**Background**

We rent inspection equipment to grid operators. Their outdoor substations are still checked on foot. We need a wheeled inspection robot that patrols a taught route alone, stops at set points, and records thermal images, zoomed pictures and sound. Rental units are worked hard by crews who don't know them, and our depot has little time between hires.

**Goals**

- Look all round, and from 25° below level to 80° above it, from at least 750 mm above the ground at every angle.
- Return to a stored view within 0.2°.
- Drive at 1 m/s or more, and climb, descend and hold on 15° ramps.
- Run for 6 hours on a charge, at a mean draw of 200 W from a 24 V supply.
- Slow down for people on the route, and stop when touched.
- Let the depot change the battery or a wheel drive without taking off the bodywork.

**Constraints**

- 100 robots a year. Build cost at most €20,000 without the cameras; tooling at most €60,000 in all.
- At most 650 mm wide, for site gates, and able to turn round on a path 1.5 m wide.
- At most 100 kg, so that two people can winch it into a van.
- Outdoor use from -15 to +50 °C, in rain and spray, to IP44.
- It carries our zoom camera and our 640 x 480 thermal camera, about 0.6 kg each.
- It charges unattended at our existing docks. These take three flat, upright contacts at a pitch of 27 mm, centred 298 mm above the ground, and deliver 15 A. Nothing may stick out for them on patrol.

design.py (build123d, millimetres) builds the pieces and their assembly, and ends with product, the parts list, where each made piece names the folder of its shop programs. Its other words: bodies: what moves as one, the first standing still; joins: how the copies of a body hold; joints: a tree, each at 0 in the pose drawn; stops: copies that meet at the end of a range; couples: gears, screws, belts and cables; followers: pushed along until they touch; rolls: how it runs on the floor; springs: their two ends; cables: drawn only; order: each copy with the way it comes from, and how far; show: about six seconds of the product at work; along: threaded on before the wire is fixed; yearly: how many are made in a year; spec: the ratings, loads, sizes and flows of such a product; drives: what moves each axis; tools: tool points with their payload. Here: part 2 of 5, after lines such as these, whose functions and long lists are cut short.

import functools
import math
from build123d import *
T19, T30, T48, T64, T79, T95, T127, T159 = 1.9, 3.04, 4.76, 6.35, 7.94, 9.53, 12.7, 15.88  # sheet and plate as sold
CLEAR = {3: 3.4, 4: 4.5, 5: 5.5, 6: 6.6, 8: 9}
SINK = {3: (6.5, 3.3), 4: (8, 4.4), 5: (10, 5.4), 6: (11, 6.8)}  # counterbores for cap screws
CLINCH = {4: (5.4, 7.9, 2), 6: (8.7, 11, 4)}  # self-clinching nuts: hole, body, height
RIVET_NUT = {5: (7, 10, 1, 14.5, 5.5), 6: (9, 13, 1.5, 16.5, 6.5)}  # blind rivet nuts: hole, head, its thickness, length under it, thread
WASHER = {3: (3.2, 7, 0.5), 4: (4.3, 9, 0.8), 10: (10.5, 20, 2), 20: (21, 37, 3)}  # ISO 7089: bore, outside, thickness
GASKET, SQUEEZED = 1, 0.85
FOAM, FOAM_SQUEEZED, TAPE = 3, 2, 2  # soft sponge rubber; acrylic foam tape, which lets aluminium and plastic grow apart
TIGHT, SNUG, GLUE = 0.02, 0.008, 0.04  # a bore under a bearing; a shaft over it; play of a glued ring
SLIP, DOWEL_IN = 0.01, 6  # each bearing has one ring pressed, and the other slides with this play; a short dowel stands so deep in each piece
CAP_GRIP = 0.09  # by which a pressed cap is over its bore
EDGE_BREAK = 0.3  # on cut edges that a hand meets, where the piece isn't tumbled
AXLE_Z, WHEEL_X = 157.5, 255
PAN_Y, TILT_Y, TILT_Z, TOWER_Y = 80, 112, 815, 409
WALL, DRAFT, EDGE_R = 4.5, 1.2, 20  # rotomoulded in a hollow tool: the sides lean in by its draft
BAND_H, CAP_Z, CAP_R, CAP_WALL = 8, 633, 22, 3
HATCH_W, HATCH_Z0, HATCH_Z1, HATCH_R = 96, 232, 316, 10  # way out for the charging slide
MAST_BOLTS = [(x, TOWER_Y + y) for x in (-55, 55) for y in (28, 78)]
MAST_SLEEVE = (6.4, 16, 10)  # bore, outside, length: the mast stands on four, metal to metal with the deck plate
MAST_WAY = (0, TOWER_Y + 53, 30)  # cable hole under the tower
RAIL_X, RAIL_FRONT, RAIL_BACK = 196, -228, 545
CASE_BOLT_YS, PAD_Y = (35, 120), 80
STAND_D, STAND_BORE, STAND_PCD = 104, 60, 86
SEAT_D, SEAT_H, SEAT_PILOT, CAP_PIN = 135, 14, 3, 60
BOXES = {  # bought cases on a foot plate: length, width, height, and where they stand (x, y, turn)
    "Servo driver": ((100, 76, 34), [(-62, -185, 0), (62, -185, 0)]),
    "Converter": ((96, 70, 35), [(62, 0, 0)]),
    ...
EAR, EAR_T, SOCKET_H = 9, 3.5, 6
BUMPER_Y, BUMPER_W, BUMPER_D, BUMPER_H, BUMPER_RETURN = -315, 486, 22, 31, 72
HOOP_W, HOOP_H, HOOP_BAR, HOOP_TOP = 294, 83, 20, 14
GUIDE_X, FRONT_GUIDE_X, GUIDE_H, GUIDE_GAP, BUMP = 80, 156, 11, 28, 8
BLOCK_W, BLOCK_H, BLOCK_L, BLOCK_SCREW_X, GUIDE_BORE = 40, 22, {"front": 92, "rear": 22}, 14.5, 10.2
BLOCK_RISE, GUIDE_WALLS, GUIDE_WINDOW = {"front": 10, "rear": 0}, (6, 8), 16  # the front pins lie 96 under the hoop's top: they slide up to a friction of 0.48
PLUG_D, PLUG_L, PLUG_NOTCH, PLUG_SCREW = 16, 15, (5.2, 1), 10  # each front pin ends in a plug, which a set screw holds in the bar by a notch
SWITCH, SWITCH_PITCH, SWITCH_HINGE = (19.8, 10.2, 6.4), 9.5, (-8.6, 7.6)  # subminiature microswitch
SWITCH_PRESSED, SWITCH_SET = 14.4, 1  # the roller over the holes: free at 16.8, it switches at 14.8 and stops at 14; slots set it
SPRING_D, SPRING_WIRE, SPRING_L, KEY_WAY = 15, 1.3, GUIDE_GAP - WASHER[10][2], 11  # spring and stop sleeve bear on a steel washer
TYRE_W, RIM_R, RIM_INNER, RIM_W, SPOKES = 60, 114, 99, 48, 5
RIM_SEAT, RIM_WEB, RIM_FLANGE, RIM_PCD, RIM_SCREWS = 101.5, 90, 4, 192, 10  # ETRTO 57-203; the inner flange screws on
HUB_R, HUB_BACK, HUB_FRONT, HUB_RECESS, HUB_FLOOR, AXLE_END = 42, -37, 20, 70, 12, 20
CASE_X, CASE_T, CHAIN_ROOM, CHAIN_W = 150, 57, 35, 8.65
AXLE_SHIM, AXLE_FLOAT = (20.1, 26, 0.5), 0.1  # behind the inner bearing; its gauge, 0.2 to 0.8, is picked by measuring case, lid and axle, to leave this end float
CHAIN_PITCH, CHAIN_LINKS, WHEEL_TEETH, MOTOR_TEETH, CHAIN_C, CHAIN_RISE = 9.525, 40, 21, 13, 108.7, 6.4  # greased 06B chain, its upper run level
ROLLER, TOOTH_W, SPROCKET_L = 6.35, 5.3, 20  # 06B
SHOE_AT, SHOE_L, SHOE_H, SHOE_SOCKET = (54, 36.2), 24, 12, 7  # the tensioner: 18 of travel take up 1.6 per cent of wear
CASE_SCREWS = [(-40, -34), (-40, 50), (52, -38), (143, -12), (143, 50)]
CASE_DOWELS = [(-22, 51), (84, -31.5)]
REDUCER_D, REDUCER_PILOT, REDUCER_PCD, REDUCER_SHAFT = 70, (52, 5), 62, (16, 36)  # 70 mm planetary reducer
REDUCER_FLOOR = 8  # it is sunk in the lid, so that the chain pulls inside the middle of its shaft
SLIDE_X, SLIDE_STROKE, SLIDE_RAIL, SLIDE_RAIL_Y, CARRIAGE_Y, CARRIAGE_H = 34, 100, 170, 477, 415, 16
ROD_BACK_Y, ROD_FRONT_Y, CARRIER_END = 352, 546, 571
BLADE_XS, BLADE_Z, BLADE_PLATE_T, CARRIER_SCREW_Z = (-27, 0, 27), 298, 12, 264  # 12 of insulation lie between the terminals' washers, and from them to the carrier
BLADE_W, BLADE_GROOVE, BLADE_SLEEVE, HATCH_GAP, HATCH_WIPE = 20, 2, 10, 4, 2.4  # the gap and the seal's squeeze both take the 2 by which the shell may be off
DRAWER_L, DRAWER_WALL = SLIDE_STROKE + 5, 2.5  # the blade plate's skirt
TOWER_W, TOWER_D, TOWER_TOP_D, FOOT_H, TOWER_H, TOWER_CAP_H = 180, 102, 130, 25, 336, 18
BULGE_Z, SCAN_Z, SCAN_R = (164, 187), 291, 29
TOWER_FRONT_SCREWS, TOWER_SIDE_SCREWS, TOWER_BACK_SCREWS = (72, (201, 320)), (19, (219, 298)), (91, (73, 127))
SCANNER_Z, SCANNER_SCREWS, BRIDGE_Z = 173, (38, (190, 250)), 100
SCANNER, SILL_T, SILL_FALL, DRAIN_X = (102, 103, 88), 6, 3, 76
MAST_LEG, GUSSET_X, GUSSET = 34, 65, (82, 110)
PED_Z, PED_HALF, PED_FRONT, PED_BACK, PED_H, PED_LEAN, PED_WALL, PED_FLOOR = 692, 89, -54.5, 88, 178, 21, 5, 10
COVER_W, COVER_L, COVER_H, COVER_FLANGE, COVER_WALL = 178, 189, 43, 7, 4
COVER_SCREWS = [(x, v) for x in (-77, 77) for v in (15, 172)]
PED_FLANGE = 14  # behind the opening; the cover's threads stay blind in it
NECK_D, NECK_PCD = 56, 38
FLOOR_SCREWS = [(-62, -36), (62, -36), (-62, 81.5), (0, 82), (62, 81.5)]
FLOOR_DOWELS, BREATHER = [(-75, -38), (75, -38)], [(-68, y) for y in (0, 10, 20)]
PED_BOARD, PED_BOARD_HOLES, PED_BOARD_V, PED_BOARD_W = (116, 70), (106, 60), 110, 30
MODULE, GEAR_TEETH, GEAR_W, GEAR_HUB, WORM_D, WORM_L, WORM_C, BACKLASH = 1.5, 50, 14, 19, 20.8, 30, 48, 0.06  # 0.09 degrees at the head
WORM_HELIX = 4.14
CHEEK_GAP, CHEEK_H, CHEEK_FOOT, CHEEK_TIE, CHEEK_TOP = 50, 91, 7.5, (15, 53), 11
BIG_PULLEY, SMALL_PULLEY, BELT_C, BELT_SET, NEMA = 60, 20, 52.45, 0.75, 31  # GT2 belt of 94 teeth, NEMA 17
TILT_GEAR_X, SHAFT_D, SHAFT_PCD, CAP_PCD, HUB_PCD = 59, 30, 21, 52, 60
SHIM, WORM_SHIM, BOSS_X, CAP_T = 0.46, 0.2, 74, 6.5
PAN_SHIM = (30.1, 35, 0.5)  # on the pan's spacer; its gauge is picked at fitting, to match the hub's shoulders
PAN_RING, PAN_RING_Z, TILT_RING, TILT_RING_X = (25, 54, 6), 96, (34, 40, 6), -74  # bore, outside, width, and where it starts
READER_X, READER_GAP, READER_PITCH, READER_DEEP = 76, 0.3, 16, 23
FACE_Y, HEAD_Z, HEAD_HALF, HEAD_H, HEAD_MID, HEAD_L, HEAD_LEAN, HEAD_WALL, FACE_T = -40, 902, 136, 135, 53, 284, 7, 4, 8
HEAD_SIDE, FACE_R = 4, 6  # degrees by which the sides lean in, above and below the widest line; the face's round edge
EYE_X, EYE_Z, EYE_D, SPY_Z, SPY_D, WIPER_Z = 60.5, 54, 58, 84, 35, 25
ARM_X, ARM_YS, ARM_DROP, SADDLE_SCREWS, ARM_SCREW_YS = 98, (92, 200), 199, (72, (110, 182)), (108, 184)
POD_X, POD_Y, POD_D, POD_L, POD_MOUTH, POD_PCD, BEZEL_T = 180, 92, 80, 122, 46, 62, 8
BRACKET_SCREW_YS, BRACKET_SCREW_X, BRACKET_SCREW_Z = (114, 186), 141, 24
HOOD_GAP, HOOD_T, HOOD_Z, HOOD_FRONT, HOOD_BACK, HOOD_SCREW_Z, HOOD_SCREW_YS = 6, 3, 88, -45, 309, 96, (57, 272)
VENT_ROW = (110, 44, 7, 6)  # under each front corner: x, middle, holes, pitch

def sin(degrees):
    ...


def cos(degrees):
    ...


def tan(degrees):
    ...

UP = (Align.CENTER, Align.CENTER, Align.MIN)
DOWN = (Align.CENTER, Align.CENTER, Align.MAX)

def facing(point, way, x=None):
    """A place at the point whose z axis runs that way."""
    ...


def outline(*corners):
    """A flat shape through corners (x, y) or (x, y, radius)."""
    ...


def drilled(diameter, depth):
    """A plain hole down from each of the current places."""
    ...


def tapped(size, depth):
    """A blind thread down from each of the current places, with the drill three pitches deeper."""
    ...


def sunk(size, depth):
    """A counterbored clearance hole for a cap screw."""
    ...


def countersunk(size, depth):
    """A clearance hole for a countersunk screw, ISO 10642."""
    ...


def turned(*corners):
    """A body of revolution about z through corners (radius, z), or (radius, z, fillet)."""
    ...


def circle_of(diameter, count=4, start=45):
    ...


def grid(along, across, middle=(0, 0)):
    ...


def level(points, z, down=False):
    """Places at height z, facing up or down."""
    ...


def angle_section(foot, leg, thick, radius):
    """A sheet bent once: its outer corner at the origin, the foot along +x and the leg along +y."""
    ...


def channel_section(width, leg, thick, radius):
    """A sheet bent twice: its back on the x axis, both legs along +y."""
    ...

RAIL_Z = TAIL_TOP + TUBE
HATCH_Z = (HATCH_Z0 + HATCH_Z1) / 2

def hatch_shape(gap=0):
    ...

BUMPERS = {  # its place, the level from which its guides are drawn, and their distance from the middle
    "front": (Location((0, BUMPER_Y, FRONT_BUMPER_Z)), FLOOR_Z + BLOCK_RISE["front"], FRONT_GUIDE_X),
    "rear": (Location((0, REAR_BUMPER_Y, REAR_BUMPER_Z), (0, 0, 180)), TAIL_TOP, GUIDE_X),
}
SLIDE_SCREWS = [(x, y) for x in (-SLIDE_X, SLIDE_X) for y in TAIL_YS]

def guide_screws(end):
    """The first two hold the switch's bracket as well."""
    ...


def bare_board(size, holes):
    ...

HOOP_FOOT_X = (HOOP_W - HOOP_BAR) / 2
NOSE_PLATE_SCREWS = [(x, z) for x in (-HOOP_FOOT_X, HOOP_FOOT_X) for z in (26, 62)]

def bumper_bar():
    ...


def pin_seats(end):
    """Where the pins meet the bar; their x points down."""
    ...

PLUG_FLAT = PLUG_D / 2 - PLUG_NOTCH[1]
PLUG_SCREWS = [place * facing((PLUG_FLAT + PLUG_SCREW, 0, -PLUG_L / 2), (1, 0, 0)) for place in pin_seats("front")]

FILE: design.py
def make_front_bumper():
    """With two set screws loosened from below it is drawn off its pins' plugs; the springs stay captive."""
    with BuildPart() as bumper:
        add(bumper_bar())
        with Locations(*pin_seats("front")):
            seat(PLUG_D, PLUG_L)
        with Locations(*level([tuple(place.position)[:2] for place in PLUG_SCREWS], 0, True)):
            drilled(5, PLUG_SCREW + PLUG_D / 2)
        with Locations(*level([(x, BUMPER_D / 2) for x in (-HOOP_FOOT_X, HOOP_FOOT_X)], 0, True)):
            sunk(6, BUMPER_H)
    return bumper.part


def make_rear_bumper():
    with BuildPart() as bumper:
        add(bumper_bar())
        with Locations(*pin_seats("rear")):
            tapped(8, 15)
    return bumper.part


def plug_blank():
    outer = PLUG_D / 2 - 0.025
    return turned((4, -PLUG_L), (outer - 0.5, -PLUG_L), (outer, 0.5 - PLUG_L), (outer, 0), (4, 0))


def make_pin_plug():
    """Tapped M8 for a shoulder screw.."""
    with BuildPart() as plug:
        add(plug_blank())
        with Locations((PLUG_FLAT, 0, -PLUG_L / 2)):
            Box(PLUG_D, PLUG_D, PLUG_NOTCH[0], align=(Align.MIN, Align.CENTER, Align.CENTER), mode=Mode.SUBTRACT)
    return plug.part


def hoop_shape():
    outer, inner = HOOP_W / 2, HOOP_W / 2 - HOOP_BAR
    right = [(outer, HOOP_H, 18), (outer, 10, 20), (outer + 9, 2), (outer + 9, 0), (inner, 0), (inner, HOOP_H - HOOP_TOP, 7)]
    return outline(*right, *[(-c[0], *c[1:]) for c in reversed(right)])


def make_hoop():
    """Drawn lying on its back, with y up."""
    with BuildPart() as hoop:
        with BuildSketch():
            add(hoop_shape())
        extrude(amount=T159)
        chamfer(hoop.edges().filter_by(Plane.XY), EDGE_BREAK)
        with Locations(*[facing((x, 0, T159 / 2), (0, -1, 0)) for x in (-HOOP_FOOT_X, HOOP_FOOT_X)]):
            tapped(6, 13)
        with Locations(*level(NOSE_PLATE_SCREWS, 0, True)):
            tapped(4, 8)
    return hoop.part


def make_nose_plate():
    with BuildPart() as plate:
        with BuildSketch():
            add(outline((-HOOP_W / 2 + 2, 0.5), (HOOP_W / 2 - 2, 0.5), (HOOP_W / 2 - 2, HOOP_H - 3, 16), (-HOOP_W / 2 + 2, HOOP_H - 3, 16)))
        extrude(amount=3)
        with Locations(*NOSE_PLATE_SCREWS):
            Hole(CLEAR[4] / 2)
    return plate.part


def swing(end):
    """Degrees by which a bar that is hit at one corner must be free to turn."""
    return math.degrees(math.atan(BUMP / 2 / BUMPERS[end][2])) + 0.2


def guide_block(end):
    """The bumper's shoulder screw slides in it.."""
    with BuildPart(mode=Mode.PRIVATE) as block:
        with Locations((0, 0, BLOCK_H)):
            Box(BLOCK_W, BLOCK_L[end], BLOCK_H + BLOCK_RISE[end], align=(Align.CENTER, Align.MIN, Align.MAX))
        with Locations(*guide_screws(end)):
            Hole(CLEAR[4] / 2)
    return block.part


def guide_window():
    with BuildSketch(mode=Mode.PRIVATE) as window:
        with Locations((0, GUIDE_WALLS[0])):
            RectangleRounded(GUIDE_WINDOW, BLOCK_L["front"] - sum(GUIDE_WALLS), 6, align=(Align.CENTER, Align.MIN))
    return window.sketch


def guide_slot():
    with BuildSketch(Plane.XZ.offset(-BLOCK_L["front"]), mode=Mode.PRIVATE) as slot:
        with Locations((0, GUIDE_H)):
            SlotCenterToCenter(round(2 * BLOCK_L["front"] * tan(swing("front")), 1), GUIDE_BORE)
    return slot.sketch


def make_front_guide():
    """The pin bears in the two end walls only: in a round hole outside, and in a level slot inside."""
    with BuildPart() as guide:
        add(guide_block("front"))
        extrude(guide_window(), amount=BLOCK_H, both=True, mode=Mode.SUBTRACT)
        extrude(guide_slot(), amount=GUIDE_WALLS[1] + 1, mode=Mode.SUBTRACT)
        with Locations(facing((0, 0, GUIDE_H), (0, -1, 0))):
            drilled(GUIDE_BORE, GUIDE_WALLS[0] + 3)
    return guide.part


def rear_bores():
    """Two that cross at a small angle."""
    return [facing((0, BLOCK_L["rear"] / 2, GUIDE_H), (side * sin(swing("rear")), cos(swing("rear")), 0)) for side in (-1, 1)]


def make_rear_guide():
    with BuildPart() as guide:
        add(guide_block("rear"))
        for bore in rear_bores():
            with Locations(bore):
                Hole(GUIDE_BORE / 2)
    return guide.part


PIN_HEAD = (16, 7)  # of a shoulder screw 10, ISO 7379
SWITCH_AT = facing((SWITCH[2] / 2, 3.6, GUIDE_H + PIN_HEAD[0] / 2 + SWITCH_PRESSED), (-1, 0, 0), (0, 1, 0))  # from the block's inner face; the roller hangs behind the head
SWITCH_HOLES = [Location((x, 0)) for x in (-SWITCH_PITCH / 2, SWITCH_PITCH / 2)]


def make_switch_bracket():
    """Its y runs inward from the block's inner face.."""
    with BuildPart() as bracket:
        with BuildSketch(Plane((-SWITCH[2] / 2, -BLOCK_L["rear"], BLOCK_H), x_dir=(-1, 0, 0), z_dir=(0, 1, 0))):
            add(angle_section(17, 17, T19, 2))
        extrude(amount=BLOCK_L["rear"] + 14)
        with Locations(*level([(x, y - BLOCK_L["rear"]) for x, y in guide_screws("rear")[:2]], BLOCK_H + T19)):
            drilled(CLEAR[4], T19)
        with BuildSketch(Plane(SWITCH_AT)):
            with Locations(*SWITCH_HOLES):
                SlotCenterToCenter(2 * SWITCH_SET, 2.4, rotation=90)
        extrude(amount=SWITCH[2] + T19, mode=Mode.SUBTRACT)
    return bracket.part


def make_bumper_spring():
    with BuildPart() as spring:
        Cylinder(SPRING_D / 2, SPRING_L, align=UP)
        Hole(SPRING_D / 2 - SPRING_WIRE)
    return spring.part


# ================================================================ wheel drives but for the wheel; z runs outward from the lid's face
MOTOR_AT = (CHAIN_C * cos(CHAIN_RISE), CHAIN_C * sin(CHAIN_RISE))
CASE_TOP = RAIL_Z - AXLE_Z
CASE_BOLTS = (-CASE_BOLT_YS[0], *CASE_BOLT_YS)
WHEEL_W = WHEEL_X - CASE_X
OUTER_SEAT = 13 + AXLE_FLOAT
AXLE_KEYS = ((CHAIN_W + 7.35, 25, 8, 18, 4), (WHEEL_W - 13, AXLE_END, 6, 40, 3.5))  # DIN 6885: middle, shaft, width, length, depth


def case_shape():
    return outline((-50, -44, 10), (58, -44, 20), (153, -21, 10), (153, CASE_TOP, 10), (-50, CASE_TOP, 10))


def chain_room():
    with BuildSketch(mode=Mode.PRIVATE) as room:
        add(belt_line(39, 33, CHAIN_C).rotate(Axis.Z, CHAIN_RISE))
        with Locations((SHOE_AT[0], SHOE_AT[1] + SHOE_H + 0.5)):
            RectangleRounded(SHOE_L + 20, 30, 10, align=(Align.CENTER, Align.MAX))
    return room.sketch


def belt_line(large, small, distance):
    """All that a band round two wheels encloses; the large one is at the origin, the small one on +x."""
    lean = math.degrees(math.asin((large - small) / distance))
    a, b = (large * sin(lean), large * cos(lean)), (distance + small * sin(lean), small * cos(lean))
    with BuildSketch(mode=Mode.PRIVATE) as band:
        with BuildLine():
            ThreePointArc(a, (-large, 0), (a[0], -a[1]))
            Line((a[0], -a[1]), (b[0], -b[1]))
            ThreePointArc((b[0], -b[1]), (distance + small, 0), b)
            Line(b, a)
        make_face()
    return band.sketch


def seat(diameter, depth):
    """A bearing's or seal's bore with its lead-in."""
    drilled(diameter, depth)
    Cone(diameter / 2, diameter / 2 + 0.5, 0.5, align=DOWN, mode=Mode.SUBTRACT)


def make_chain_case():
    with BuildPart() as case:
        with BuildSketch():
            add(case_shape())
        extrude(amount=CASE_T)
        with BuildSketch():
            add(chain_room())
        extrude(amount=CHAIN_ROOM, mode=Mode.SUBTRACT)
        with Locations(*level([(0, 0)], CHAIN_ROOM, True)):
            seat(47 + SLIP, OUTER_SEAT)  # 6005
        with Locations((0, 0, CASE_T)):
            seat(40, CASE_T)  # seal 25 x 40 x 7
        with Locations(*level(CASE_SCREWS, 0, True)):
            tapped(5, 12)
        with Locations(*level(CASE_DOWELS, 0, True)):
            drilled(4 + TIGHT, 10)
        with Locations(*[facing((u, CASE_TOP, RAIL_X - CASE_X), (0, 1, 0)) for u in CASE_BOLTS]):
            tapped(8, 17)
        with Locations(facing((SHOE_AT[0], CASE_TOP, CHAIN_W), (0, 1, 0))):  # for the tensioner's screw
            drilled(8, CASE_TOP - SHOE_AT[1])
    return case.part


def shoe_shape():
    with BuildSketch(mode=Mode.PRIVATE) as shape:
        with BuildLine():
            ThreePointArc((-SHOE_L / 2, 2.5), (0, 0), (SHOE_L / 2, 2.5))
            Polyline((SHOE_L / 2, 2.5), (SHOE_L / 2, SHOE_H), (-SHOE_L / 2, SHOE_H), (-SHOE_L / 2, 2.5))
        make_face()
    return shape.sketch


SHOE_PLAY = 0.25
SHOE_W = CHAIN_ROOM - 2 * SHOE_PLAY


def make_chain_shoe():
    """Slides between lid and case; a set screw in its socket presses it down on the chain."""
    with BuildPart() as shoe:
        extrude(shoe_shape(), amount=SHOE_W)
        with Locations(facing((0, SHOE_H, CHAIN_W - SHOE_PLAY), (0, 1, 0))):
            drilled(8.2, SHOE_SOCKET)
    return shoe.part


def make_case_lid():
    with BuildPart() as lid:
        with BuildSketch():
            add(case_shape())
        extrude(amount=-T159)
        seat(42 + SLIP, 12)  # 6004
        drilled(34, 13)
        with Locations(*level([MOTOR_AT], -REDUCER_FLOOR, True)):
            Cylinder(REDUCER_D / 2 + 0.5, T159, align=UP, mode=Mode.SUBTRACT)
            seat(REDUCER_PILOT[0], REDUCER_PILOT[1] + 0.5)
        with Locations(MOTOR_AT):
            drilled(30, REDUCER_FLOOR)
            with Locations(*circle_of(REDUCER_PCD)):
                countersunk(5, REDUCER_FLOOR)
        with Locations(*CASE_SCREWS):
            Hole(CLEAR[5] / 2)
        with Locations(*CASE_DOWELS):
            Hole((4 - TIGHT) / 2)
    return lid.part


def keyway(middle, shaft, width, length, depth):
    """A closed keyway on the +x side of a shaft along z."""
    with BuildSketch(Plane((shaft / 2 - depth, 0, middle), x_dir=(0, 0, 1), z_dir=(1, 0, 0)), mode=Mode.PRIVATE) as slot:
        SlotOverall(length, width)
    extrude(slot.sketch, amount=depth + 1, mode=Mode.SUBTRACT)


AXLE_COLLAR = CHAIN_W - TOOTH_W / 2 + SPROCKET_L


AXLE_TAIL, AXLE_BEARING, AXLE_HUB, SEAL_TRACK = -11.5, CHAIN_ROOM + 1, WHEEL_W + HUB_BACK - WASHER[20][2], 24.94


def axle_blank(stock=0):
    """Only the two bearing seats are over size; a washer lies between the last shoulder and the wheel. The stock is ground off those seats and the seal's hardened track."""
    bearing, hub, end = AXLE_BEARING, AXLE_HUB, WHEEL_W + HUB_FLOOR - 1
    inner, outer, track, slip = 10 + SNUG / 2 + stock, 12.5 + SNUG / 2 + stock, SEAL_TRACK / 2 + stock, AXLE_END / 2 - 0.01
    return turned((0, AXLE_TAIL), (9.5, AXLE_TAIL), (inner, AXLE_TAIL + 0.5), (inner, AXLE_SHIM[2]), (12, AXLE_SHIM[2]), (12.49, AXLE_SHIM[2] + 0.5), (12.49, AXLE_COLLAR), (15, AXLE_COLLAR), (15, bearing), (outer, bearing), (outer, bearing + 12), (track, bearing + 13),
                  (track, hub - 1), (12, hub), (slip, hub), (slip, end - 1), (slip - 1, end), (0, end))


def make_axle():
    with BuildPart() as axle:
        add(axle_blank())
        with Locations((0, 0, WHEEL_W + HUB_FLOOR - 1)):
            tapped(8, 18)
        for key in AXLE_KEYS:
            keyway(*key)
    return axle.part


def wheel_casting(stock=2):
    """Hub, five spokes and a solid rim, drafted from the middle plane."""
    half, lean = RIM_W / 2 + stock, tan(3)
    with BuildPart(mode=Mode.PRIVATE) as spoke:
        for x, top, width in ((HUB_R - 12, 19, 30), (RIM_INNER, 6, 38)):
            with BuildSketch(Plane.YZ.offset(x)):
                add(outline((width / 2, 0), (width / 2 - 5, top, 3), (-width / 2 + 5, top, 3), (-width / 2, 0), (-width / 2 + 2, -6, 2), (width / 2 - 2, -6, 2)))
        loft(ruled=True)
    with BuildPart(mode=Mode.PRIVATE) as casting:
        add(turned((RIM_WEB, 0, 10), (RIM_WEB + half * lean, RIM_FLANGE - half), (RIM_SEAT + stock, RIM_FLANGE - half), (RIM_R + stock + half * lean, 0), (RIM_R + stock, half), (RIM_INNER, half)))
        add(turned((0, HUB_BACK - stock), (21, HUB_BACK - stock), (23, -8, 4), (HUB_R + 0.5, -8, 3), (HUB_R + 1, 0), (HUB_R, HUB_FRONT + stock), (0, HUB_FRONT + stock)))
        with PolarLocations(0, SPOKES):
            add(spoke.part)
        fillet([e for e in casting.edges(Select.NEW) if math.hypot(*tuple(e @ 0.5)[:2]) > RIM_WEB - 1], 3)
    return casting.part


def wheel_envelope():
    """What the lathe leaves of the casting."""
    half, bed, bore = RIM_W / 2, RIM_W / 2 - RIM_FLANGE, AXLE_END / 2
    return turned((bore + 0.5, HUB_BACK), (HUB_R + 10, HUB_BACK), (HUB_R + 10, -bed), (RIM_SEAT - 1, -bed), (RIM_SEAT, 2 - bed), (RIM_SEAT, bed), (RIM_R, bed),
                  (RIM_R, half - 1), (RIM_R - 1, half), (HUB_R + 10, half), (HUB_R + 10, HUB_FRONT), (HUB_RECESS / 2, HUB_FRONT), (HUB_RECESS / 2, HUB_FLOOR), (bore, HUB_FLOOR), (bore, HUB_BACK + 0.5))


RIM_BACK = RIM_FLANGE - RIM_W / 2
RIM_HOLES = circle_of(RIM_PCD, RIM_SCREWS, 0)


def make_wheel():
    with BuildPart() as wheel:
        add(wheel_casting())
        add(wheel_envelope(), mode=Mode.INTERSECT)
        Box(AXLE_END / 2 + 2.8, 6, 80, align=(Align.MIN, Align.CENTER, Align.CENTER), mode=Mode.SUBTRACT)  # keyway, DIN 6885
        with Locations(*level(RIM_HOLES, RIM_BACK, True)):
            tapped(4, 9)
    return wheel.part


def make_rim_ring():
    """The wheel's inner flange: it goes on after the tyre, and its screws clamp the tyre's foot."""
    with BuildPart() as ring:
        Cylinder(RIM_R, T48, align=UP)
        Hole(RIM_WEB)
        with Locations(*RIM_HOLES):
            Hole(CLEAR[4] / 2)
    return ring.part


def make_hub_cap():
    """A blade in the groove behind its rim levers it off."""
    spigot = (HUB_RECESS + CAP_GRIP) / 2
    return turned((spigot - 3, -6), (spigot - 0.5, -6), (spigot, -5), (spigot, 0), (HUB_R - 3, 0), (HUB_R - 3, 1), (HUB_R, 1), (HUB_R, 6, 4), (0, 6), (0, 3), (spigot - 3, 3))


# ================================================================ charging slide
SLIDE_Z = RAIL_Z + RIVET_NUT[5][2] + T64
CARRIER_Z = SLIDE_Z + CARRIAGE_H
REAR_SPACER, FRONT_SPACER = 35, 15
ROD_Z = CARRIER_Z + T64 + FRONT_SPACER + 6
RAIL_SCREWS = [(0, SLIDE_RAIL_Y + 40 * k) for k in (-0.5, 0.5, 1.5)]
CARRIAGE_SCREWS = grid(25, 20, (0, CARRIAGE_Y))
CARRIER_SCREWS = [(x, CARRIER_SCREW_Z) for x in (-18, 18)]


def make_slide_base():
    with BuildPart() as base:
        with BuildSketch():
            with Locations((0, ROD_BACK_Y - 12)):
                RectangleRounded(88, SLIDE_RAIL_Y + SLIDE_RAIL / 2 + 15 - ROD_BACK_Y, 8, align=(Align.CENTER, Align.MIN))
        extrude(amount=T64)
        for spots, size in ((SLIDE_SCREWS, CLEAR[5]), (RAIL_SCREWS, 3), ([(0, ROD_BACK_Y)], 6)):
            with Locations(*spots):
                Hole(size / 2)
    return base.part


def make_slide_carrier():
    with BuildPart() as carrier:
        with BuildSketch(Plane((0, CARRIER_END, 0), x_dir=(0, -1, 0), z_dir=(-1, 0, 0))):
            add(angle_section(CARRIER_END - CARRIAGE_Y + 20, 37.5, T64, 8))
        extrude(amount=27, both=True)
        with Locations(*level(CARRIAGE_SCREWS, T64)):
            drilled(CLEAR[3], T64)
        with Locations((0, ROD_FRONT_Y, T64)):
            drilled(6, T64)
        with Locations(*[facing((x, CARRIER_END, z - CARRIER_Z), (0, 1, 0)) for x, z in CARRIER_SCREWS]):
            drilled(5, T64)
    return carrier.part


BLADE_STUDS = [(x + 5, BLADE_Z) for x in BLADE_XS]
BLADE_SEAT = BLADE_PLATE_T - BLADE_GROOVE


def make_blade_plate():
    """Insulates the blades. Its groove keeps them from turning, and each is clamped through a brass sleeve.
    Its skirt makes it a drawer that fills the hatch over the whole stroke: nothing opens for a finger or the rain. Its y is up, its z points aft."""
    with BuildPart() as plate:
        with BuildSketch(Plane.XY.offset(-DRAWER_L)):
            with Locations((0, HATCH_Z)):
                add(hatch_shape(HATCH_GAP))
        extrude(amount=DRAWER_L + BLADE_PLATE_T)
        chamfer(plate.edges().group_by(Axis.Z)[0], 1)
        with BuildSketch():
            with Locations((0, HATCH_Z)):
                add(hatch_shape(HATCH_GAP + DRAWER_WALL))
        extrude(amount=-DRAWER_L, mode=Mode.SUBTRACT)
        with Locations((0, BLADE_Z, BLADE_SEAT)):
            Box(HATCH_W, BLADE_W + 0.4, BLADE_GROOVE, align=UP, mode=Mode.SUBTRACT)
        with Locations(*level(CARRIER_SCREWS, BLADE_PLATE_T)):
            sunk(5, BLADE_PLATE_T)
        with Locations(*level(BLADE_STUDS, BLADE_SEAT)):
            drilled(BLADE_SLEEVE + 0.3, BLADE_SEAT)
    return plate.part


def make_charging_blade():
    with BuildPart() as blade:
        with BuildSketch(Plane.XZ):
            with Locations((-11, 0)):
                add(angle_section(23, 30 + BLADE_GROOVE, T19, 2))
        extrude(amount=BLADE_W / 2, both=True)
        with Locations((5, 0)):
            Hole(CLEAR[5] / 2)
    return blade.part


# ================================================================ tower; y from its front, z from the hump
FOOT_FLOOR = MAST_SLEEVE[2] - WALL
MAST_TOP = TOWER_H - 28
SILL_Z = SCANNER_Z + SCANNER[2] - SILL_T
TOWER_BOLTS = [(x, y - TOWER_Y) for x, y in MAST_BOLTS]
FRONT_SCREWS = [[facing((side * TOWER_FRONT_SCREWS[0], 0, z), (0, -1, 0)) for side in (-1, 1)] for z in TOWER_FRONT_SCREWS[1]]
SIDE_SCREWS, BACK_PANEL_SCREWS = ([facing((side * TOWER_W / 2, y, z), (side, 0, 0)) for side in (-1, 1) for z in heights] for y, heights in (TOWER_SIDE_SCREWS, TOWER_BACK_SCREWS))
SCANNER_SPOTS = [facing((side * SCANNER_SCREWS[0], T19, z), (0, -1, 0)) for side in (-1, 1) for z in SCANNER_SCREWS[1]]
BRIDGE_SPOTS = [facing((side * (BOXES["Wireless bridge"][0][0] + EAR) / 2, T19 + T30, BRIDGE_Z), (0, 1, 0)) for side in (-1, 1)]


def foot_shape(inset=0):
    with BuildSketch(mode=Mode.PRIVATE) as shape:
        with Locations((0, TOWER_D / 2 + 2)):
            RectangleRounded(TOWER_W + 28 - 2 * inset, TOWER_D + 26 - 2 * inset, 12 - inset)
    return shape.sketch


def make_tower_gasket():
    """The foot squeezes it by a third; it seals the shell's wide holes round the sleeves."""
    with BuildPart() as gasket:
        extrude(foot_shape(0.5), amount=FOAM)
        with Locations(*TOWER_BOLTS):
            Hole(MAST_SLEEVE[1] / 2)
        with Locations((0, MAST_WAY[1] - TOWER_Y)):
            Hole(MAST_WAY[2] / 2)
    return gasket.part


def make_tower_foot():
    """It carries nothing: the gasket holds it up against the mast."""
    with BuildPart() as foot:
        with BuildSketch(Plane.XY.offset(FOAM_SQUEEZED)):
            add(foot_shape())
        extrude(amount=FOOT_H - FOAM_SQUEEZED, taper=6)
        fillet(foot.edges().group_by(Axis.Z)[-1], 8)
        with BuildSketch(Plane.XY.offset(FOOT_FLOOR)):
            with Locations((0, TOWER_D / 2)):
                RectangleRounded(TOWER_W - 2 * T19 + 0.6, TOWER_D - 2 * T19 + 0.6, 4)
        extrude(amount=FOOT_H, mode=Mode.SUBTRACT)
        with Locations(*TOWER_BOLTS):
            Hole((MAST_SLEEVE[1] + 0.4) / 2)
        with Locations((0, MAST_WAY[1] - TOWER_Y)):
            Hole(MAST_WAY[2] / 2)
        with Locations(*[(x, TOWER_D - 8, FOOT_FLOOR) for x in (-DRAIN_X, DRAIN_X)]):  # drains, out at the back
            Box(8, 40, 3, align=(Align.CENTER, Align.MIN, Align.MIN), mode=Mode.SUBTRACT)
    return foot.part


def make_mast():
    """The channel that carries scanner and radio.."""
    with BuildPart() as mast:
        with BuildSketch(Plane((0, T19, FOOT_FLOOR + 14))):
            add(channel_section(TOWER_W - 2 * T19, MAST_LEG, T30, 3.5))
        extrude(amount=MAST_TOP - FOOT_FLOOR - 14)
        with BuildSketch(Plane.YZ):
            with Locations((T19, FOOT_FLOOR)):
                add(angle_section(90, 14, T30, 3.5))
        extrude(amount=70, both=True)
        with Locations(*level(TOWER_BOLTS, FOOT_FLOOR + T30)):
            drilled(CLEAR[6], T30)
        with Locations((0, MAST_WAY[1] - TOWER_Y, FOOT_FLOOR + T30)):
            drilled(MAST_WAY[2], T30)
        with Locations(*FRONT_SCREWS[0], *SIDE_SCREWS):
            drilled(CLINCH[4][0], 6)
        with Locations(*BRIDGE_SPOTS):
            drilled(4, T30)
        with Locations(*SCANNER_SPOTS):
            countersunk(4, T30)
    return mast.part


def make_mast_gusset():
    """Two stiffen the mast's foot.."""
    length, height = GUSSET
    with BuildPart() as gusset:
        with BuildSketch():
            add(outline((5, 0), (length, 0), (length, 6), (6, height), (0, height), (0, 5)))
        extrude(amount=T30)
    return gusset.part


def make_tower_wall():
    with BuildPart() as wall:
        with BuildSketch(Plane.XY.offset(FOOT_H)):
            add(channel_section(TOWER_W, TOWER_TOP_D, T19, 6))
        extrude(amount=TOWER_H - FOOT_H)
        with BuildSketch(Plane.YZ):
            add(outline((TOWER_D, 0), (TOWER_TOP_D, 0), (TOWER_TOP_D, BULGE_Z[1]), (TOWER_D, BULGE_Z[0])))
            with Locations((TOWER_TOP_D + 14, SCAN_Z)):  # the scanner looks out here
                SlotCenterToCenter(54, 2 * SCAN_R)
        extrude(amount=TOWER_W, both=True, mode=Mode.SUBTRACT)
        with BuildSketch(Plane.XZ):  # the sunk band down the front
            with Locations((0, FOOT_H + 8)):
                RectangleRounded(50, MAST_TOP - FOOT_H - 14, 4, align=(Align.CENTER, Align.MIN))
        extrude(amount=-T19, mode=Mode.SUBTRACT)
        with Locations(*FRONT_SCREWS[0], *FRONT_SCREWS[1], *SIDE_SCREWS, *BACK_PANEL_SCREWS):
            drilled(CLEAR[4], T19)
    return wall.part


def make_tower_back():
    (low, high), back, top = BULGE_Z, TOWER_TOP_D, SILL_Z
    shift = T19 * math.tan(math.atan2(back - TOWER_D, high - low) / 2)
    with BuildPart() as panel:
        with BuildSketch(Plane((0, TOWER_D, FOOT_H + 0.5), x_dir=(-1, 0, 0), z_dir=(0, 0, 1))):
            add(channel_section(TOWER_W - 2 * T19, 22, T19, 2.5))
        extrude(amount=120)
        with BuildSketch(Plane.YZ):
            add(outline((TOWER_D, FOOT_H + 120), (TOWER_D, low, 2.5), (back, high, 2.5 + T19), (back, top), (back - T19, top), (back - T19, high + shift, 2.5), (TOWER_D - T19, low + shift, 2.5 + T19), (TOWER_D - T19, FOOT_H + 120)))
        extrude(amount=TOWER_W / 2 - T19 - 0.2, both=True)
        with Locations(*[(side * (TOWER_W / 2 - 2), TOWER_D, FOOT_H + 120) for side in (-1, 1)]):  # bend reliefs
            Box(12, 60, 1, align=UP, mode=Mode.SUBTRACT)
        with Locations(*BACK_PANEL_SCREWS):
            drilled(CLINCH[4][0], 5)
    return panel.part


def make_scanner_sill():
    """Roofs the tower round the scanner's body, and sheds the rain aft."""
    front, back, top, play = T19 + T30 + 0.3, TOWER_TOP_D, SILL_Z + SILL_T, 0.3
    with BuildPart() as sill:
        with BuildSketch(Plane.YZ):
            add(outline((front, SILL_Z), (back - T19 - 3, SILL_Z), (back - T19 - 3, SILL_Z - 6), (back + 2.5, SILL_Z - 6), (back + 2.5, top - SILL_FALL, 1), (front, top)))
            with Locations((back - T19 / 2, SILL_Z)):  # groove for the tower's back
                Rectangle(T19 + 0.4, 8, align=(Align.CENTER, Align.MAX), mode=Mode.SUBTRACT)
        extrude(amount=TOWER_W / 2 - T19 - play, both=True)
        with BuildSketch(Plane.XY.offset(SILL_Z)):
            with Locations((0, T19 + T30 + SCANNER[1] + play)):
                RectangleRounded(SCANNER[0] + 2 * play, 200, 6, align=(Align.CENTER, Align.MAX))
            with Locations((0, T19 - 10)):  # the mast's legs
                add(channel_section(TOWER_W - 2 * T19, MAST_LEG + 10 + play, T30 + play, 0.5))
            with Locations(*[(side * (TOWER_W / 2 - T19 - T30), front) for side in (-1, 1)]):
                Rectangle(5, 5, rotation=45)
        extrude(amount=SILL_T, mode=Mode.SUBTRACT)
    return sill.part


def make_tower_cap():
    with BuildPart() as cap:
        with BuildSketch(Plane.XY.offset(TOWER_H)):
            with Locations((0, TOWER_TOP_D / 2)):
                RectangleRounded(TOWER_W + 4, TOWER_TOP_D + 4, 10)
        extrude(amount=TOWER_CAP_H)
        fillet(cap.edges().group_by(Axis.Z)[-1], 8)
        with BuildSketch(Plane.XY.offset(TOWER_H)):
            with Locations((0, TOWER_TOP_D / 2 + 4)):
                RectangleRounded(TOWER_W - 8, TOWER_TOP_D - 16, 8)
        extrude(amount=TOWER_CAP_H - 4, mode=Mode.SUBTRACT)
        with Locations(*[(side * TOWER_FRONT_SCREWS[0], T19, TOWER_H) for side in (-1, 1)]):  # lugs for the two top screws
            Box(16, 10, 24, align=(Align.CENTER, Align.MIN, Align.MAX))
        with Locations(*FRONT_SCREWS[1]):
            drilled(5, 14)  # for a heat-set insert M4
    return cap.part


# ================================================================ pedestal
TILT_AT = (TILT_Y - PAN_Y, TILT_Z - PED_Z)
WORM_Z = TILT_AT[1] - WORM_C
MOTOR_Z = WORM_Z - BELT_C
CHEEK_MID = (CHEEK_GAP + T95) / 2
SEAT_TOP = CAP_Z + SEAT_H - PED_Z
HUB_TOP = WORM_Z - GEAR_HUB
BEARING_X = TILT_GEAR_X + GEAR_HUB
PAD_X = PED_HALF + 1
BRIDGE_TOP = CHEEK_H + T30
OPENING = Plane((0, PED_FRONT, 0), x_dir=(1, 0, 0), z_dir=(0, -cos(PED_LEAN), sin(PED_LEAN)))  # the sloping face under the cover
PAN_UNIT = Location((0, WORM_C, 0), (0, 0, 180))  # a worm unit's x runs along its worm, toward the pulleys
TILT_UNIT = Location((TILT_GEAR_X, TILT_AT[0], 0), (0, 0, -90))
CHEEK_SCREWS = [tuple((unit * Location(spot)).position)[:2] for unit in (PAN_UNIT, TILT_UNIT) for spot in grid(2 * CHEEK_MID, 2 * CHEEK_FOOT)]
BRIDGE_SCREWS = grid(2 * CHEEK_MID, 2 * CHEEK_TOP, (0, WORM_C))
PAN_READER = Location((0, PAN_RING[1] / 2 + READER_GAP, BRIDGE_TOP))
TILT_READER = facing((-READER_X, TILT_AT[0] - TILT_RING[1] / 2 - READER_GAP, TILT_AT[1]), (1, 0, 0), (0, 0, 1))  # on the right bearing's boss
READER_HOLES = [Location((x, 5.5)) for x in (-READER_PITCH / 2, READER_PITCH / 2)]
PAN_READER_SCREWS, TILT_READER_SCREWS = ([reader * hole * Location((0, 0, -grip), (180, 0, 0)) for hole in READER_HOLES] for reader, grip in ((PAN_READER, T30), (TILT_READER, PAD_X - READER_X)))
WORM_LEAD = math.pi * MODULE / cos(WORM_HELIX)


def trunnion(side, x=PAD_X):
    return facing((side * x, *TILT_AT), (side, 0, 0), (0, side, 0))

def housing_body(inset=0, stock=0):
    """The housing as one solid, drafted from its middle plane; stock is added to the front and the bottom."""
    front = PED_FRONT - stock / cos(PED_LEAN)
    shape = outline((front - stock * tan(PED_LEAN), -stock), (PED_BACK - inset, -stock), (PED_BACK - inset, PED_H - inset, 54 - inset), (front + (PED_H - inset) * tan(PED_LEAN), PED_H - inset))
    with BuildPart(mode=Mode.PRIVATE) as body:
        with BuildSketch(Plane.YZ):
            add(shape)
        extrude(amount=PED_HALF - inset, taper=DRAFT)
        rim = body.faces().sort_by(Axis.X)[-1].edges()
        fillet([e for e in rim if e.center().Z > 1 and OPENING.to_local_coords(e.center()).Z < -8], 8 - inset)
        mirror(about=Plane.YZ)
    return body.part


def floor_window():
    right = [(52, -42, 6), (52, -28, 6), (82, -28, 6), (82, 76, 6)]
    return outline(*right, *[(-x, y, r) for x, y, r in reversed(right)])


def front_window():
    right = [(68, 13, 5), (68, 24, 5), (82, 24, 5), (82, 163, 5), (68, 163, 5), (68, 181, 5)]
    return outline(*right, *[(-x, y, r) for x, y, r in reversed(right)])


def housing_room(prints=4):
    """The hollow inside, with its two windows: the shape of the sand core."""
    with BuildPart(mode=Mode.PRIVATE) as room:
        add(housing_body(PED_WALL))
        split(bisect_by=OPENING.offset(-PED_FLANGE), keep=Keep.BOTTOM)
        split(bisect_by=Plane.XY.offset(12))
        with Locations(trunnion(1), trunnion(-1)):  # bearing bosses
            Cylinder(32, PAD_X - BOSS_X, align=DOWN, mode=Mode.SUBTRACT)
        with BuildSketch(Plane.XY.offset(-prints)):
            add(floor_window())
        extrude(amount=prints + 14)
        with BuildPart(mode=Mode.PRIVATE) as mouth:
            with BuildSketch(OPENING.offset(prints)):
                add(front_window())
            extrude(amount=-prints - PED_FLANGE - 2)
            with Locations(trunnion(1), trunnion(-1)):
                Cylinder(32, PAD_X - BOSS_X, align=DOWN, mode=Mode.SUBTRACT)
        add(mouth.part)
    return room.part


def housing_casting(stock=4):
    with BuildPart(mode=Mode.PRIVATE) as casting:
        add(housing_body(stock=stock))
        with Locations(trunnion(1, PED_HALF), trunnion(-1, PED_HALF)):
            Cone(33, 32, 3, align=UP)
    return casting.part


def reader_flat():
    """Milled on the right boss through the opening.."""
    with BuildSketch(OPENING, mode=Mode.PRIVATE) as flat:
        with Locations((-READER_X, 134)):
            RectangleRounded(20, 48, 6, align=(Align.MIN, Align.CENTER))
    return flat.sketch


def make_pedestal_housing():
    with BuildPart() as housing:
        add(housing_casting())
        add(housing_room(8), mode=Mode.SUBTRACT)
        split(bisect_by=OPENING, keep=Keep.BOTTOM)
        split(bisect_by=Plane.XY)
        with Locations(trunnion(1), trunnion(-1)):
            Cylinder(40, 5, align=UP, mode=Mode.SUBTRACT)
            seat(42 + SLIP, PAD_X - BOSS_X)
            with Locations(*circle_of(CAP_PCD)):
                tapped(4, 7)
        extrude(reader_flat(), amount=-READER_DEEP, mode=Mode.SUBTRACT)
        with Locations(*TILT_READER_SCREWS):  # drilled with the bore, so that the reader needs no setting
            countersunk(3, PAD_X - READER_X)
        with Locations(*level(FLOOR_DOWELS, 0, True)):
            drilled(4 + TIGHT, DOWEL_IN + 1)
        with Locations(*[OPENING.location * Location(spot) for spot in COVER_SCREWS]):
            tapped(4, 9)
        with Locations(*level(FLOOR_SCREWS[:2], 0, True)):
            drilled(4, 16)
        with Locations(*level(FLOOR_SCREWS[2:], 0, True)):
            tapped(4, 8)
    return housing.part


def floor_shape():
    return outline((-PED_HALF, PED_FRONT, 5), (PED_HALF, PED_FRONT, 5), (PED_HALF, PED_BACK, 10), (-PED_HALF, PED_BACK, 10))


def make_pedestal_floor():
    with BuildPart() as floor:
        with BuildSketch():
            add(floor_shape())
        extrude(amount=-PED_FLOOR)
        fillet(floor.edges().group_by(Axis.Z)[0], 2)
        with Locations(*level([(0, 0)], -PED_FLOOR, True)):
            seat(52, PED_FLOOR)
        with Locations(*circle_of(HUB_PCD)):
            Hole(CLEAR[4] / 2)
        with Locations(*level(FLOOR_SCREWS + CHEEK_SCREWS, -PED_FLOOR, True)):
            sunk(4, PED_FLOOR)
        for spots, size in ((FLOOR_DOWELS, 4 - TIGHT), (BREATHER, 3.5)):
            with Locations(*spots):
                Hole(size / 2)
    return floor.part


def cover_dome(inset):
    """The cover's bulge; y runs up the slope, z out of the opening."""
    top, half = COVER_H - inset, COVER_W / 2 - 2 - inset
    with BuildPart(mode=Mode.PRIVATE) as dome:
        with BuildSketch(Plane.YZ):
            add(outline((2 + inset, 0), (COVER_L - 2 - inset, 0), (COVER_L - 4 - inset, 14 - inset / 2, 14 - inset), (158 - inset / 2, top, 14 - inset), (66, top, 14 - inset), (4 + inset, 19 - inset * 0.7, 11 - inset)))
        extrude(amount=COVER_W, both=True)
        with BuildSketch(Plane.XZ):
            add(outline((-half, 0), (half, 0), (half - 8, 50), (8 - half, 50)))
        extrude(amount=-COVER_L, mode=Mode.INTERSECT)
        fillet([e for f in dome.faces() if abs(f.normal_at().X) > 0.9 for e in f.edges() if e.center().Z > 0.1], 8 - inset)
    return dome.part


def cover_flange():
    with BuildSketch(mode=Mode.PRIVATE) as flange:
        RectangleRounded(COVER_W, COVER_L, 10, align=(Align.CENTER, Align.MIN))
    return flange.sketch


def cover_room():
    with BuildPart(mode=Mode.PRIVATE) as room:
        add(cover_dome(COVER_WALL))
        with BuildSketch():  # solid corners for the screws
            with Locations(*[(x + math.copysign(10, x), v + math.copysign(10, v - COVER_L / 2)) for x, v in COVER_SCREWS]):
                RectangleRounded(40, 40, 10)
        extrude(amount=COVER_H, taper=-3, mode=Mode.SUBTRACT)
        with Locations(*level(grid(*PED_BOARD_HOLES, (0, PED_BOARD_V)), PED_BOARD_W - 2)):  # bosses for the board
            Cone(4, 5, COVER_H - PED_BOARD_W + 2, align=UP, mode=Mode.SUBTRACT)
    return room.part


def cover_outside():
    with BuildPart(mode=Mode.PRIVATE) as casting:
        with BuildSketch():
            add(cover_flange())
        extrude(amount=COVER_FLANGE, taper=3)
        add(cover_dome(0))
        with BuildPart(mode=Mode.PRIVATE) as pad:  # raised on its lower front
            with BuildSketch(Plane.YZ.offset(-10)):
                add(outline((25, 25), (72, 25), (70, COVER_H - 0.3), (55, COVER_H - 0.3, 6), (26, 31.5)))
            extrude(amount=48, both=True)
            with BuildSketch(Plane.XZ):
                add(outline((-57, 20), (37, 20), (34, 50), (-54, 50)))
            extrude(amount=-COVER_L, mode=Mode.INTERSECT)
        add(pad.part)
    return casting.part


def cover_notch(x, v):
    """Room for a screw's head, open to the side."""
    with BuildSketch(mode=Mode.PRIVATE) as notch:
        SlotCenterPoint((x + math.copysign(8, x), v), (x, v), 12)
    return notch.sketch


def make_pedestal_cover():
    with BuildPart() as cover:
        add(cover_outside())
        add(cover_room(), mode=Mode.SUBTRACT)
        with BuildSketch(Plane.XY.offset(COVER_FLANGE)):
            add([cover_notch(*spot) for spot in COVER_SCREWS])
        extrude(amount=COVER_H, mode=Mode.SUBTRACT)
        with Locations(*level(COVER_SCREWS, COVER_FLANGE)):
            drilled(CLEAR[4], COVER_FLANGE)
        with Locations(*level(grid(*PED_BOARD_HOLES, (0, PED_BOARD_V)), PED_BOARD_W, True)):
            Cylinder(6, 3, align=UP, mode=Mode.SUBTRACT)
            tapped(3, 7)
    return cover.part


def make_cover_gasket():
    with BuildPart() as gasket:
        with BuildSketch():
            add(cover_flange())
            add(front_window(), mode=Mode.SUBTRACT)
        extrude(amount=GASKET)
        with Locations(*COVER_SCREWS):
            Hole(CLEAR[4] / 2)
    return gasket.part


def make_pedestal_board():
    return bare_board(PED_BOARD, PED_BOARD_HOLES)


SEAT_DOWELS = [(STAND_PCD / 2, 0), (CAP_PIN, 0)]


def seat_blank():
    outer, pilot = SEAT_D / 2, STAND_BORE / 2 - 0.02
    return turned((8, -SEAT_PILOT), (pilot - 0.5, -SEAT_PILOT), (pilot, 0.5 - SEAT_PILOT), (pilot, 0), (outer - 0.5, 0), (outer, 0.5), (outer, SEAT_H, 3), (NECK_D / 2 + 0.5, SEAT_H), (NECK_D / 2, SEAT_H - 0.5), (NECK_D / 2, SEAT_H - 2), (8, SEAT_H - 2))


def make_neck_seat():
    """The round step on the plinth: it holds the spindle and clamps the cap."""
    with BuildPart() as disc:
        add(seat_blank())
        with Locations(*circle_of(STAND_PCD)):
            Hole(CLEAR[8] / 2)
        with Locations(*level(circle_of(NECK_PCD), -SEAT_PILOT, True)):
            drilled(CLEAR[5], SEAT_H + SEAT_PILOT)
            drilled(SINK[5][0], SINK[5][1] + SEAT_PILOT)
        with Locations((NECK_PCD / 2, 0)):
            Hole((4 - TIGHT) / 2)
        with Locations(*level(SEAT_DOWELS, 0, True)):
            drilled(4 - TIGHT, DOWEL_IN)
    return disc.part


GEAR_KEY = (SHAFT_D, 8, 18, 4)  # DIN 6885: shaft, width, length, depth
NUT_Z = WORM_Z + GEAR_W / 2
SPINDLE_TOP = PAN_RING_Z + 7


def spindle_blank():
    foot, neck, shaft = SEAT_TOP - 2, NECK_D / 2 - 0.02, (SHAFT_D - SLIP) / 2
    return turned((6.25, foot), (neck - 0.5, foot), (neck, foot + 0.5), (neck, -23), (neck - 1, -22), (17.5, -22), (17.5, -11), (17, -PED_FLOOR), (shaft, -PED_FLOOR), (shaft, NUT_Z - 3), (13.8, NUT_Z - 3), (13.8, NUT_Z - 0.5),
                  (shaft, NUT_Z - 0.5), (shaft, PAN_RING_Z - 1), (shaft - 1, PAN_RING_Z), (12.5, PAN_RING_Z), (12.5, SPINDLE_TOP - 0.5), (12, SPINDLE_TOP), (6.25, SPINDLE_TOP))


def make_pan_spindle():
    """Stands still."""
    with BuildPart() as spindle:
        add(spindle_blank())
        with Locations(*level(circle_of(NECK_PCD), SEAT_TOP - 2, True)):
            tapped(5, 11)
        with Locations(*level([(NECK_PCD / 2, 0)], SEAT_TOP - 2, True)):
            drilled(4 + TIGHT, DOWEL_IN + 1)
        keyway(WORM_Z - 7, *GEAR_KEY)
    return spindle.part


def make_pan_spacer():
    """Between the inner rings."""
    bore, length = SHAFT_D / 2 + 0.1, HUB_TOP + PED_FLOOR - 14 - PAN_SHIM[2]
    return turned((bore + 0.5, 0), (17, 0), (17, length), (bore + 0.5, length), (bore, length - 0.5), (bore, 0.5))


def hub_blank():
    low, under, bore = -PED_FLOOR - 10, -PED_FLOOR, (42 - TIGHT) / 2
    return turned((24, low), (33.5, low), (34, low + 0.5), (34, under), (25.98, under), (25.98, HUB_TOP - 1), (25, HUB_TOP), (21.5, HUB_TOP), (bore, HUB_TOP - 0.5), (bore, HUB_TOP - 7), (19, HUB_TOP - 7),
                  (19, under + 7), (bore, under + 7), (bore, low + 7.5), (23.5, low + 7.5), (23.5, low + 0.5))


def make_pan_hub():
    """Seats for two bearings 30 x 42 x 7 and a seal 35 x 47 x 7."""
    with BuildPart() as hub:
        add(hub_blank())
        with Locations(*level(circle_of(HUB_PCD), -PED_FLOOR)):
            drilled(4, 10)
    return hub.part


SHAFT_END = ARM_X + 2
CABLE_SLOT = (-60, 12, 8)  # middle, length, width; it keeps the head's lead outboard of the pan's pulley


SHAFT_DOWEL = (SHAFT_PCD / 2, 0)


def tilt_shaft_blank():
    """The encoder's ring and the right bearing go on first, each against a shoulder, and pass through the housing's bore with it."""
    snug, end, gear, ring = (SHAFT_D + SNUG) / 2, SHAFT_D / 2 - 0.02, TILT_GEAR_X - GEAR_W / 2, TILT_RING_X + TILT_RING[2]
    return turned((6, -SHAFT_END), (end - 0.5, -SHAFT_END), (end, 1 - SHAFT_END), (end, -BEARING_X - 8), (snug, -BEARING_X - 7), (snug, -BEARING_X), (TILT_RING[0] / 2 - 0.4, -BEARING_X), (TILT_RING[0] / 2, 0.4 - BEARING_X),
                  (TILT_RING[0] / 2, ring), (19, ring), (19, gear - 0.5), (18.5, gear), (snug, gear), (snug, BEARING_X + 7), (end, BEARING_X + 8), (end, SHAFT_END - 1), (end - 0.5, SHAFT_END), (0, SHAFT_END), (0, -30), (6, -30))


def make_tilt_shaft():
    """Hollow at one end for the head's cable.."""
    with BuildPart() as shaft:
        add(tilt_shaft_blank())
        with Locations(*level(circle_of(SHAFT_PCD), SHAFT_END), *level(circle_of(SHAFT_PCD), -SHAFT_END, True)):
            tapped(5, 11)
        with Locations(*level([SHAFT_DOWEL], SHAFT_END), *level([SHAFT_DOWEL], -SHAFT_END, True)):
            drilled(4 - TIGHT, DOWEL_IN)
        keyway(TILT_GEAR_X + 5, *GEAR_KEY)
        with BuildSketch(Plane((0, 0, CABLE_SLOT[0]), x_dir=(0, 0, 1), z_dir=(1, 0, 0))):
            SlotOverall(*CABLE_SLOT[1:])
        extrude(amount=20, mode=Mode.SUBTRACT)
    return shaft.part


def cap_blank():
    tip, floor = BEARING_X + 7 - SHIM - PAD_X, CAP_T - 7
    return turned((19, tip), (20.5, tip), (20.97, tip + 0.5), (20.97, 0), (31, 0), (31, CAP_T - 0.5), (30.5, CAP_T), (20.5, CAP_T), (20, CAP_T - 0.5), (20, floor), (19, floor))


def make_bearing_cap():
    """Holds a tilt bearing's outer ring and a seal 30 x 40 x 7."""
    with BuildPart() as cap:
        add(cap_blank())
        with Locations(*level(circle_of(CAP_PCD), CAP_T)):
            countersunk(4, CAP_T)
    return cap.part


def make_bearing_shim():
    """Under a cap's flange. Its gauge is picked at fitting, to take up the tilt shaft's end play and to centre the wheel on its worm.."""
    with BuildPart() as shim:
        Cylinder(31, SHIM, align=UP)
        Hole(42.4 / 2)
        with Locations(*circle_of(CAP_PCD)):
            Hole(CLEAR[4] / 2)
    return shim.part


def motor_slots():
    with BuildSketch(mode=Mode.PRIVATE) as slots:
        with Locations(*grid(NEMA, NEMA, (0, MOTOR_Z))):
            SlotCenterToCenter(2 * BELT_SET, 3.5, rotation=90)
    return slots.sketch


def cheek_shape(stock=0):
    right = [(21, SHIM - stock), (21, 60, 3), (15, 66, 3), (15, CHEEK_H, 1)]
    return outline(*right, *[(-c[0], *c[1:]) for c in reversed(right)])


def make_worm_cheek():
    """Two carry a worm and its motor, which slides to tighten the belt. The play of their screws sets the pan's backlash, the shims under their milled feet the tilt's. Its y is up.."""
    with BuildPart() as cheek:
        with BuildSketch():
            add(cheek_shape())
        extrude(amount=-T95)
        with Locations((0, WORM_Z)):
            seat(22 + SLIP, 7 + WORM_SHIM)  # 608
            Hole(18 / 2)
        with Locations((0, MOTOR_Z)):
            Hole(22.5 / 2 + BELT_SET)
        extrude(motor_slots(), amount=-T95, mode=Mode.SUBTRACT)
        with Locations((-CHEEK_TIE[0], CHEEK_TIE[1]), CHEEK_TIE):
            Hole(CLEAR[4] / 2)
        with Locations(*[facing((x, SHIM, -T95 / 2), (0, -1, 0)) for x in (-CHEEK_FOOT, CHEEK_FOOT)]):
            tapped(4, 8)
        with Locations(*[facing((x, CHEEK_H, -T95 / 2), (0, 1, 0)) for x in (-CHEEK_TOP, CHEEK_TOP)]):
            tapped(3, 6)
    return cheek.part


def make_cheek_shim():
    """Its gauge is picked at fitting, by a dial gauge on the rocked arm.."""
    with BuildPart() as shim:
        Box(T95, 42, SHIM, align=UP)
        with Locations((0, -CHEEK_FOOT), (0, CHEEK_FOOT)):
            Hole(CLEAR[4] / 2)
    return shim.part


WORM_END = CHEEK_GAP / 2 + T95 + 17
WORM_FLAT = (CHEEK_GAP / 2 + T95 + 1, 9, 3.5)  # from, length, left over the axis


def worm_blank(stock=0):
    tip, gap, half = WORM_D / 2 + MODULE, CHEEK_GAP / 2, WORM_L / 2
    snug, slip = 4 + SNUG / 2 + stock, 3.99 + stock
    return turned((0, -gap - 7), (3.6, -gap - 7), (snug, -gap - 6.6), (snug, -gap), (6, -gap), (6, -half), (tip - 3, -half), (tip, 2 - half), (tip, half - 2), (tip - 3, half), (6, half), (6, gap),
                  (snug, gap), (snug, gap + 7), (slip, gap + 8), (slip, WORM_END - 0.4), (3.6, WORM_END), (0, WORM_END))


def worm_groove():
    """Root radius, and the groove's width there."""
    return WORM_D / 2 - 1.25 * MODULE, WORM_LEAD / 2 - 2.5 * MODULE * tan(20)


def make_worm():
    """One start, right-handed; its lead angle of 4 degrees locks it. Hardened and polished."""
    (root, floor), out = worm_groove(), WORM_D / 2 + MODULE + 0.3
    mouth = floor + 2 * (out - root) * tan(20)
    groove = Plane.XZ * outline((root, -floor / 2), (out, -mouth / 2), (out, mouth / 2), (root, floor / 2))
    turn = Solid.sweep(groove.face(), Wire([Edge.make_helix(WORM_LEAD, WORM_LEAD, root)]), is_frenet=True)
    with BuildPart() as worm:
        add(worm_blank())
        for k in range(-5, 4):
            add(turn.moved(Location((0, 0, (k + 0.5) * WORM_LEAD))), mode=Mode.SUBTRACT)
        with Locations((WORM_FLAT[2], 0, WORM_FLAT[0])):  # for the pulley's set screw
            Box(3, 10, WORM_FLAT[1], align=(Align.MIN, Align.CENTER, Align.MIN), mode=Mode.SUBTRACT)
    return worm.part


GEAR_R = MODULE * GEAR_TEETH / 2 / cos(WORM_HELIX)


THROAT_R, GEAR_CREST = WORM_D / 2 + 1.25 * MODULE, 40  # the tips of a hob that is the worm's twin; the wheel's outer radius


def throat(z):
    """How far the teeth rise round the worm, that far from the wheel's middle."""
    return THROAT_R - math.sqrt(THROAT_R ** 2 - z ** 2)


def gear_blank():
    """The hub enters the housing's bore, which holds the tilt wheel in line until its shaft is in."""
    tip, half, bore, hub = GEAR_R + MODULE, GEAR_W / 2, SHAFT_D / 2 + 0.01, 20.9
    with BuildPart(mode=Mode.PRIVATE) as blank:
        add(turned((bore + 0.5, -half), (GEAR_CREST, -half), (GEAR_CREST, half), (hub, half), (hub, GEAR_HUB - 2.5), (hub - 0.5, GEAR_HUB - 2), (17, GEAR_HUB - 2), (17, GEAR_HUB), (bore + 0.5, GEAR_HUB), (bore, GEAR_HUB - 0.5), (bore, 0.5 - half)))
        Torus(tip + THROAT_R, THROAT_R, mode=Mode.SUBTRACT)
    return blank.part


def tooth_gap(z):
    """The involute gap between two teeth, on +x, that far from the wheel's middle."""
    base, rise = GEAR_R * cos(20), throat(z)
    involute = lambda r: math.sqrt((r / base) ** 2 - 1) - math.acos(base / r)
    half = lambda r: math.pi / 2 / GEAR_TEETH + (BACKLASH / 2 - rise * tan(20)) / GEAR_R + involute(r) - involute(GEAR_R)
    flank = [(r * math.cos(half(r)), r * math.sin(half(r))) for r in (GEAR_R + rise + MODULE * height for height in (-1.25, -0.2, 1.1))]
    other = [(x, -y) for x, y in flank]
    gap = Wire([Edge.make_three_point_arc(*other), Edge.make_line(other[2], flank[2]), Edge.make_three_point_arc(*flank[::-1]), Edge.make_line(flank[0], other[0])])
    return gap.moved(Location((0, 0, z), (0, 0, math.degrees(z * tan(WORM_HELIX) / GEAR_R))))


def make_worm_wheel():
    """Throated: its teeth wrap the worm, and bear on it along lines. That takes a hob with radial feed, so it comes from a gear maker, who also finishes bore and hub.."""
    gap = Solid.make_loft([tooth_gap(k * (GEAR_W / 2 + 0.5) / 2) for k in range(-2, 3)])
    with BuildPart() as wheel:
        add(gear_blank())
        with PolarLocations(0, GEAR_TEETH):
            add(gap, mode=Mode.SUBTRACT)
        Box(SHAFT_D / 2 + 3.3, 8, 60, align=(Align.MIN, Align.CENTER, Align.CENTER), mode=Mode.SUBTRACT)  # keyway, DIN 6885
    return wheel.part


def make_encoder_bridge():
    """Lies on the pan worm's cheeks and carries the pan's reader. Its slots set the gap on a feeler gauge, after the backlash and before the floor goes in.."""
    with BuildPart() as bridge:
        with BuildSketch(Plane.XY.offset(CHEEK_H)):
            with Locations((0, WORM_C + CHEEK_TOP + 7)):
                RectangleRounded(2 * CHEEK_MID + 10, 42, 3, align=(Align.CENTER, Align.MAX))
            with Locations(*BRIDGE_SCREWS):
                SlotCenterToCenter(2, CLEAR[3], rotation=90, mode=Mode.SUBTRACT)
        extrude(amount=T30)
        with Locations(*PAN_READER_SCREWS):
            countersunk(3, T30)
    return bridge.part


# ================================================================ arms and head
AXIS_AT = (TILT_Y - FACE_Y, TILT_Z - HEAD_Z)
FACE = Plane.XZ  # x and z as on the head, seen from the front
HEAD_BACK = Plane((0, HEAD_L, 0), x_dir=(-1, 0, 0), z_dir=(0, cos(HEAD_LEAN), -sin(HEAD_LEAN)))
SADDLE_BOLTS = [(side * SADDLE_SCREWS[0], y) for side in (-1, 1) for y in SADDLE_SCREWS[1]]
POD_PAD_X = HEAD_HALF - 6.5
HOOD_SPOTS = [facing((side * (HEAD_HALF - (HOOD_SCREW_Z - HEAD_MID) * tan(HEAD_SIDE)), y, HOOD_SCREW_Z), (side * cos(HEAD_SIDE), 0, sin(HEAD_SIDE))) for side in (-1, 1) for y in HOOD_SCREW_YS]
WINDOWS = [(-EYE_X, EYE_Z, EYE_D), (EYE_X, EYE_Z, EYE_D), (0, SPY_Z, SPY_D)]
VENT_HOLES = [(side * VENT_ROW[0], VENT_ROW[1] + VENT_ROW[3] * (k - VENT_ROW[2] // 2)) for side in (-1, 1) for k in range(VENT_ROW[2])]
BRACKET_SPOTS = [facing((side * BRACKET_SCREW_X, y, BRACKET_SCREW_Z), (side, 0, 0)) for side in (-1, 1) for y in BRACKET_SCREW_YS]
POD_SCREW_R = POD_D / 2 + 5
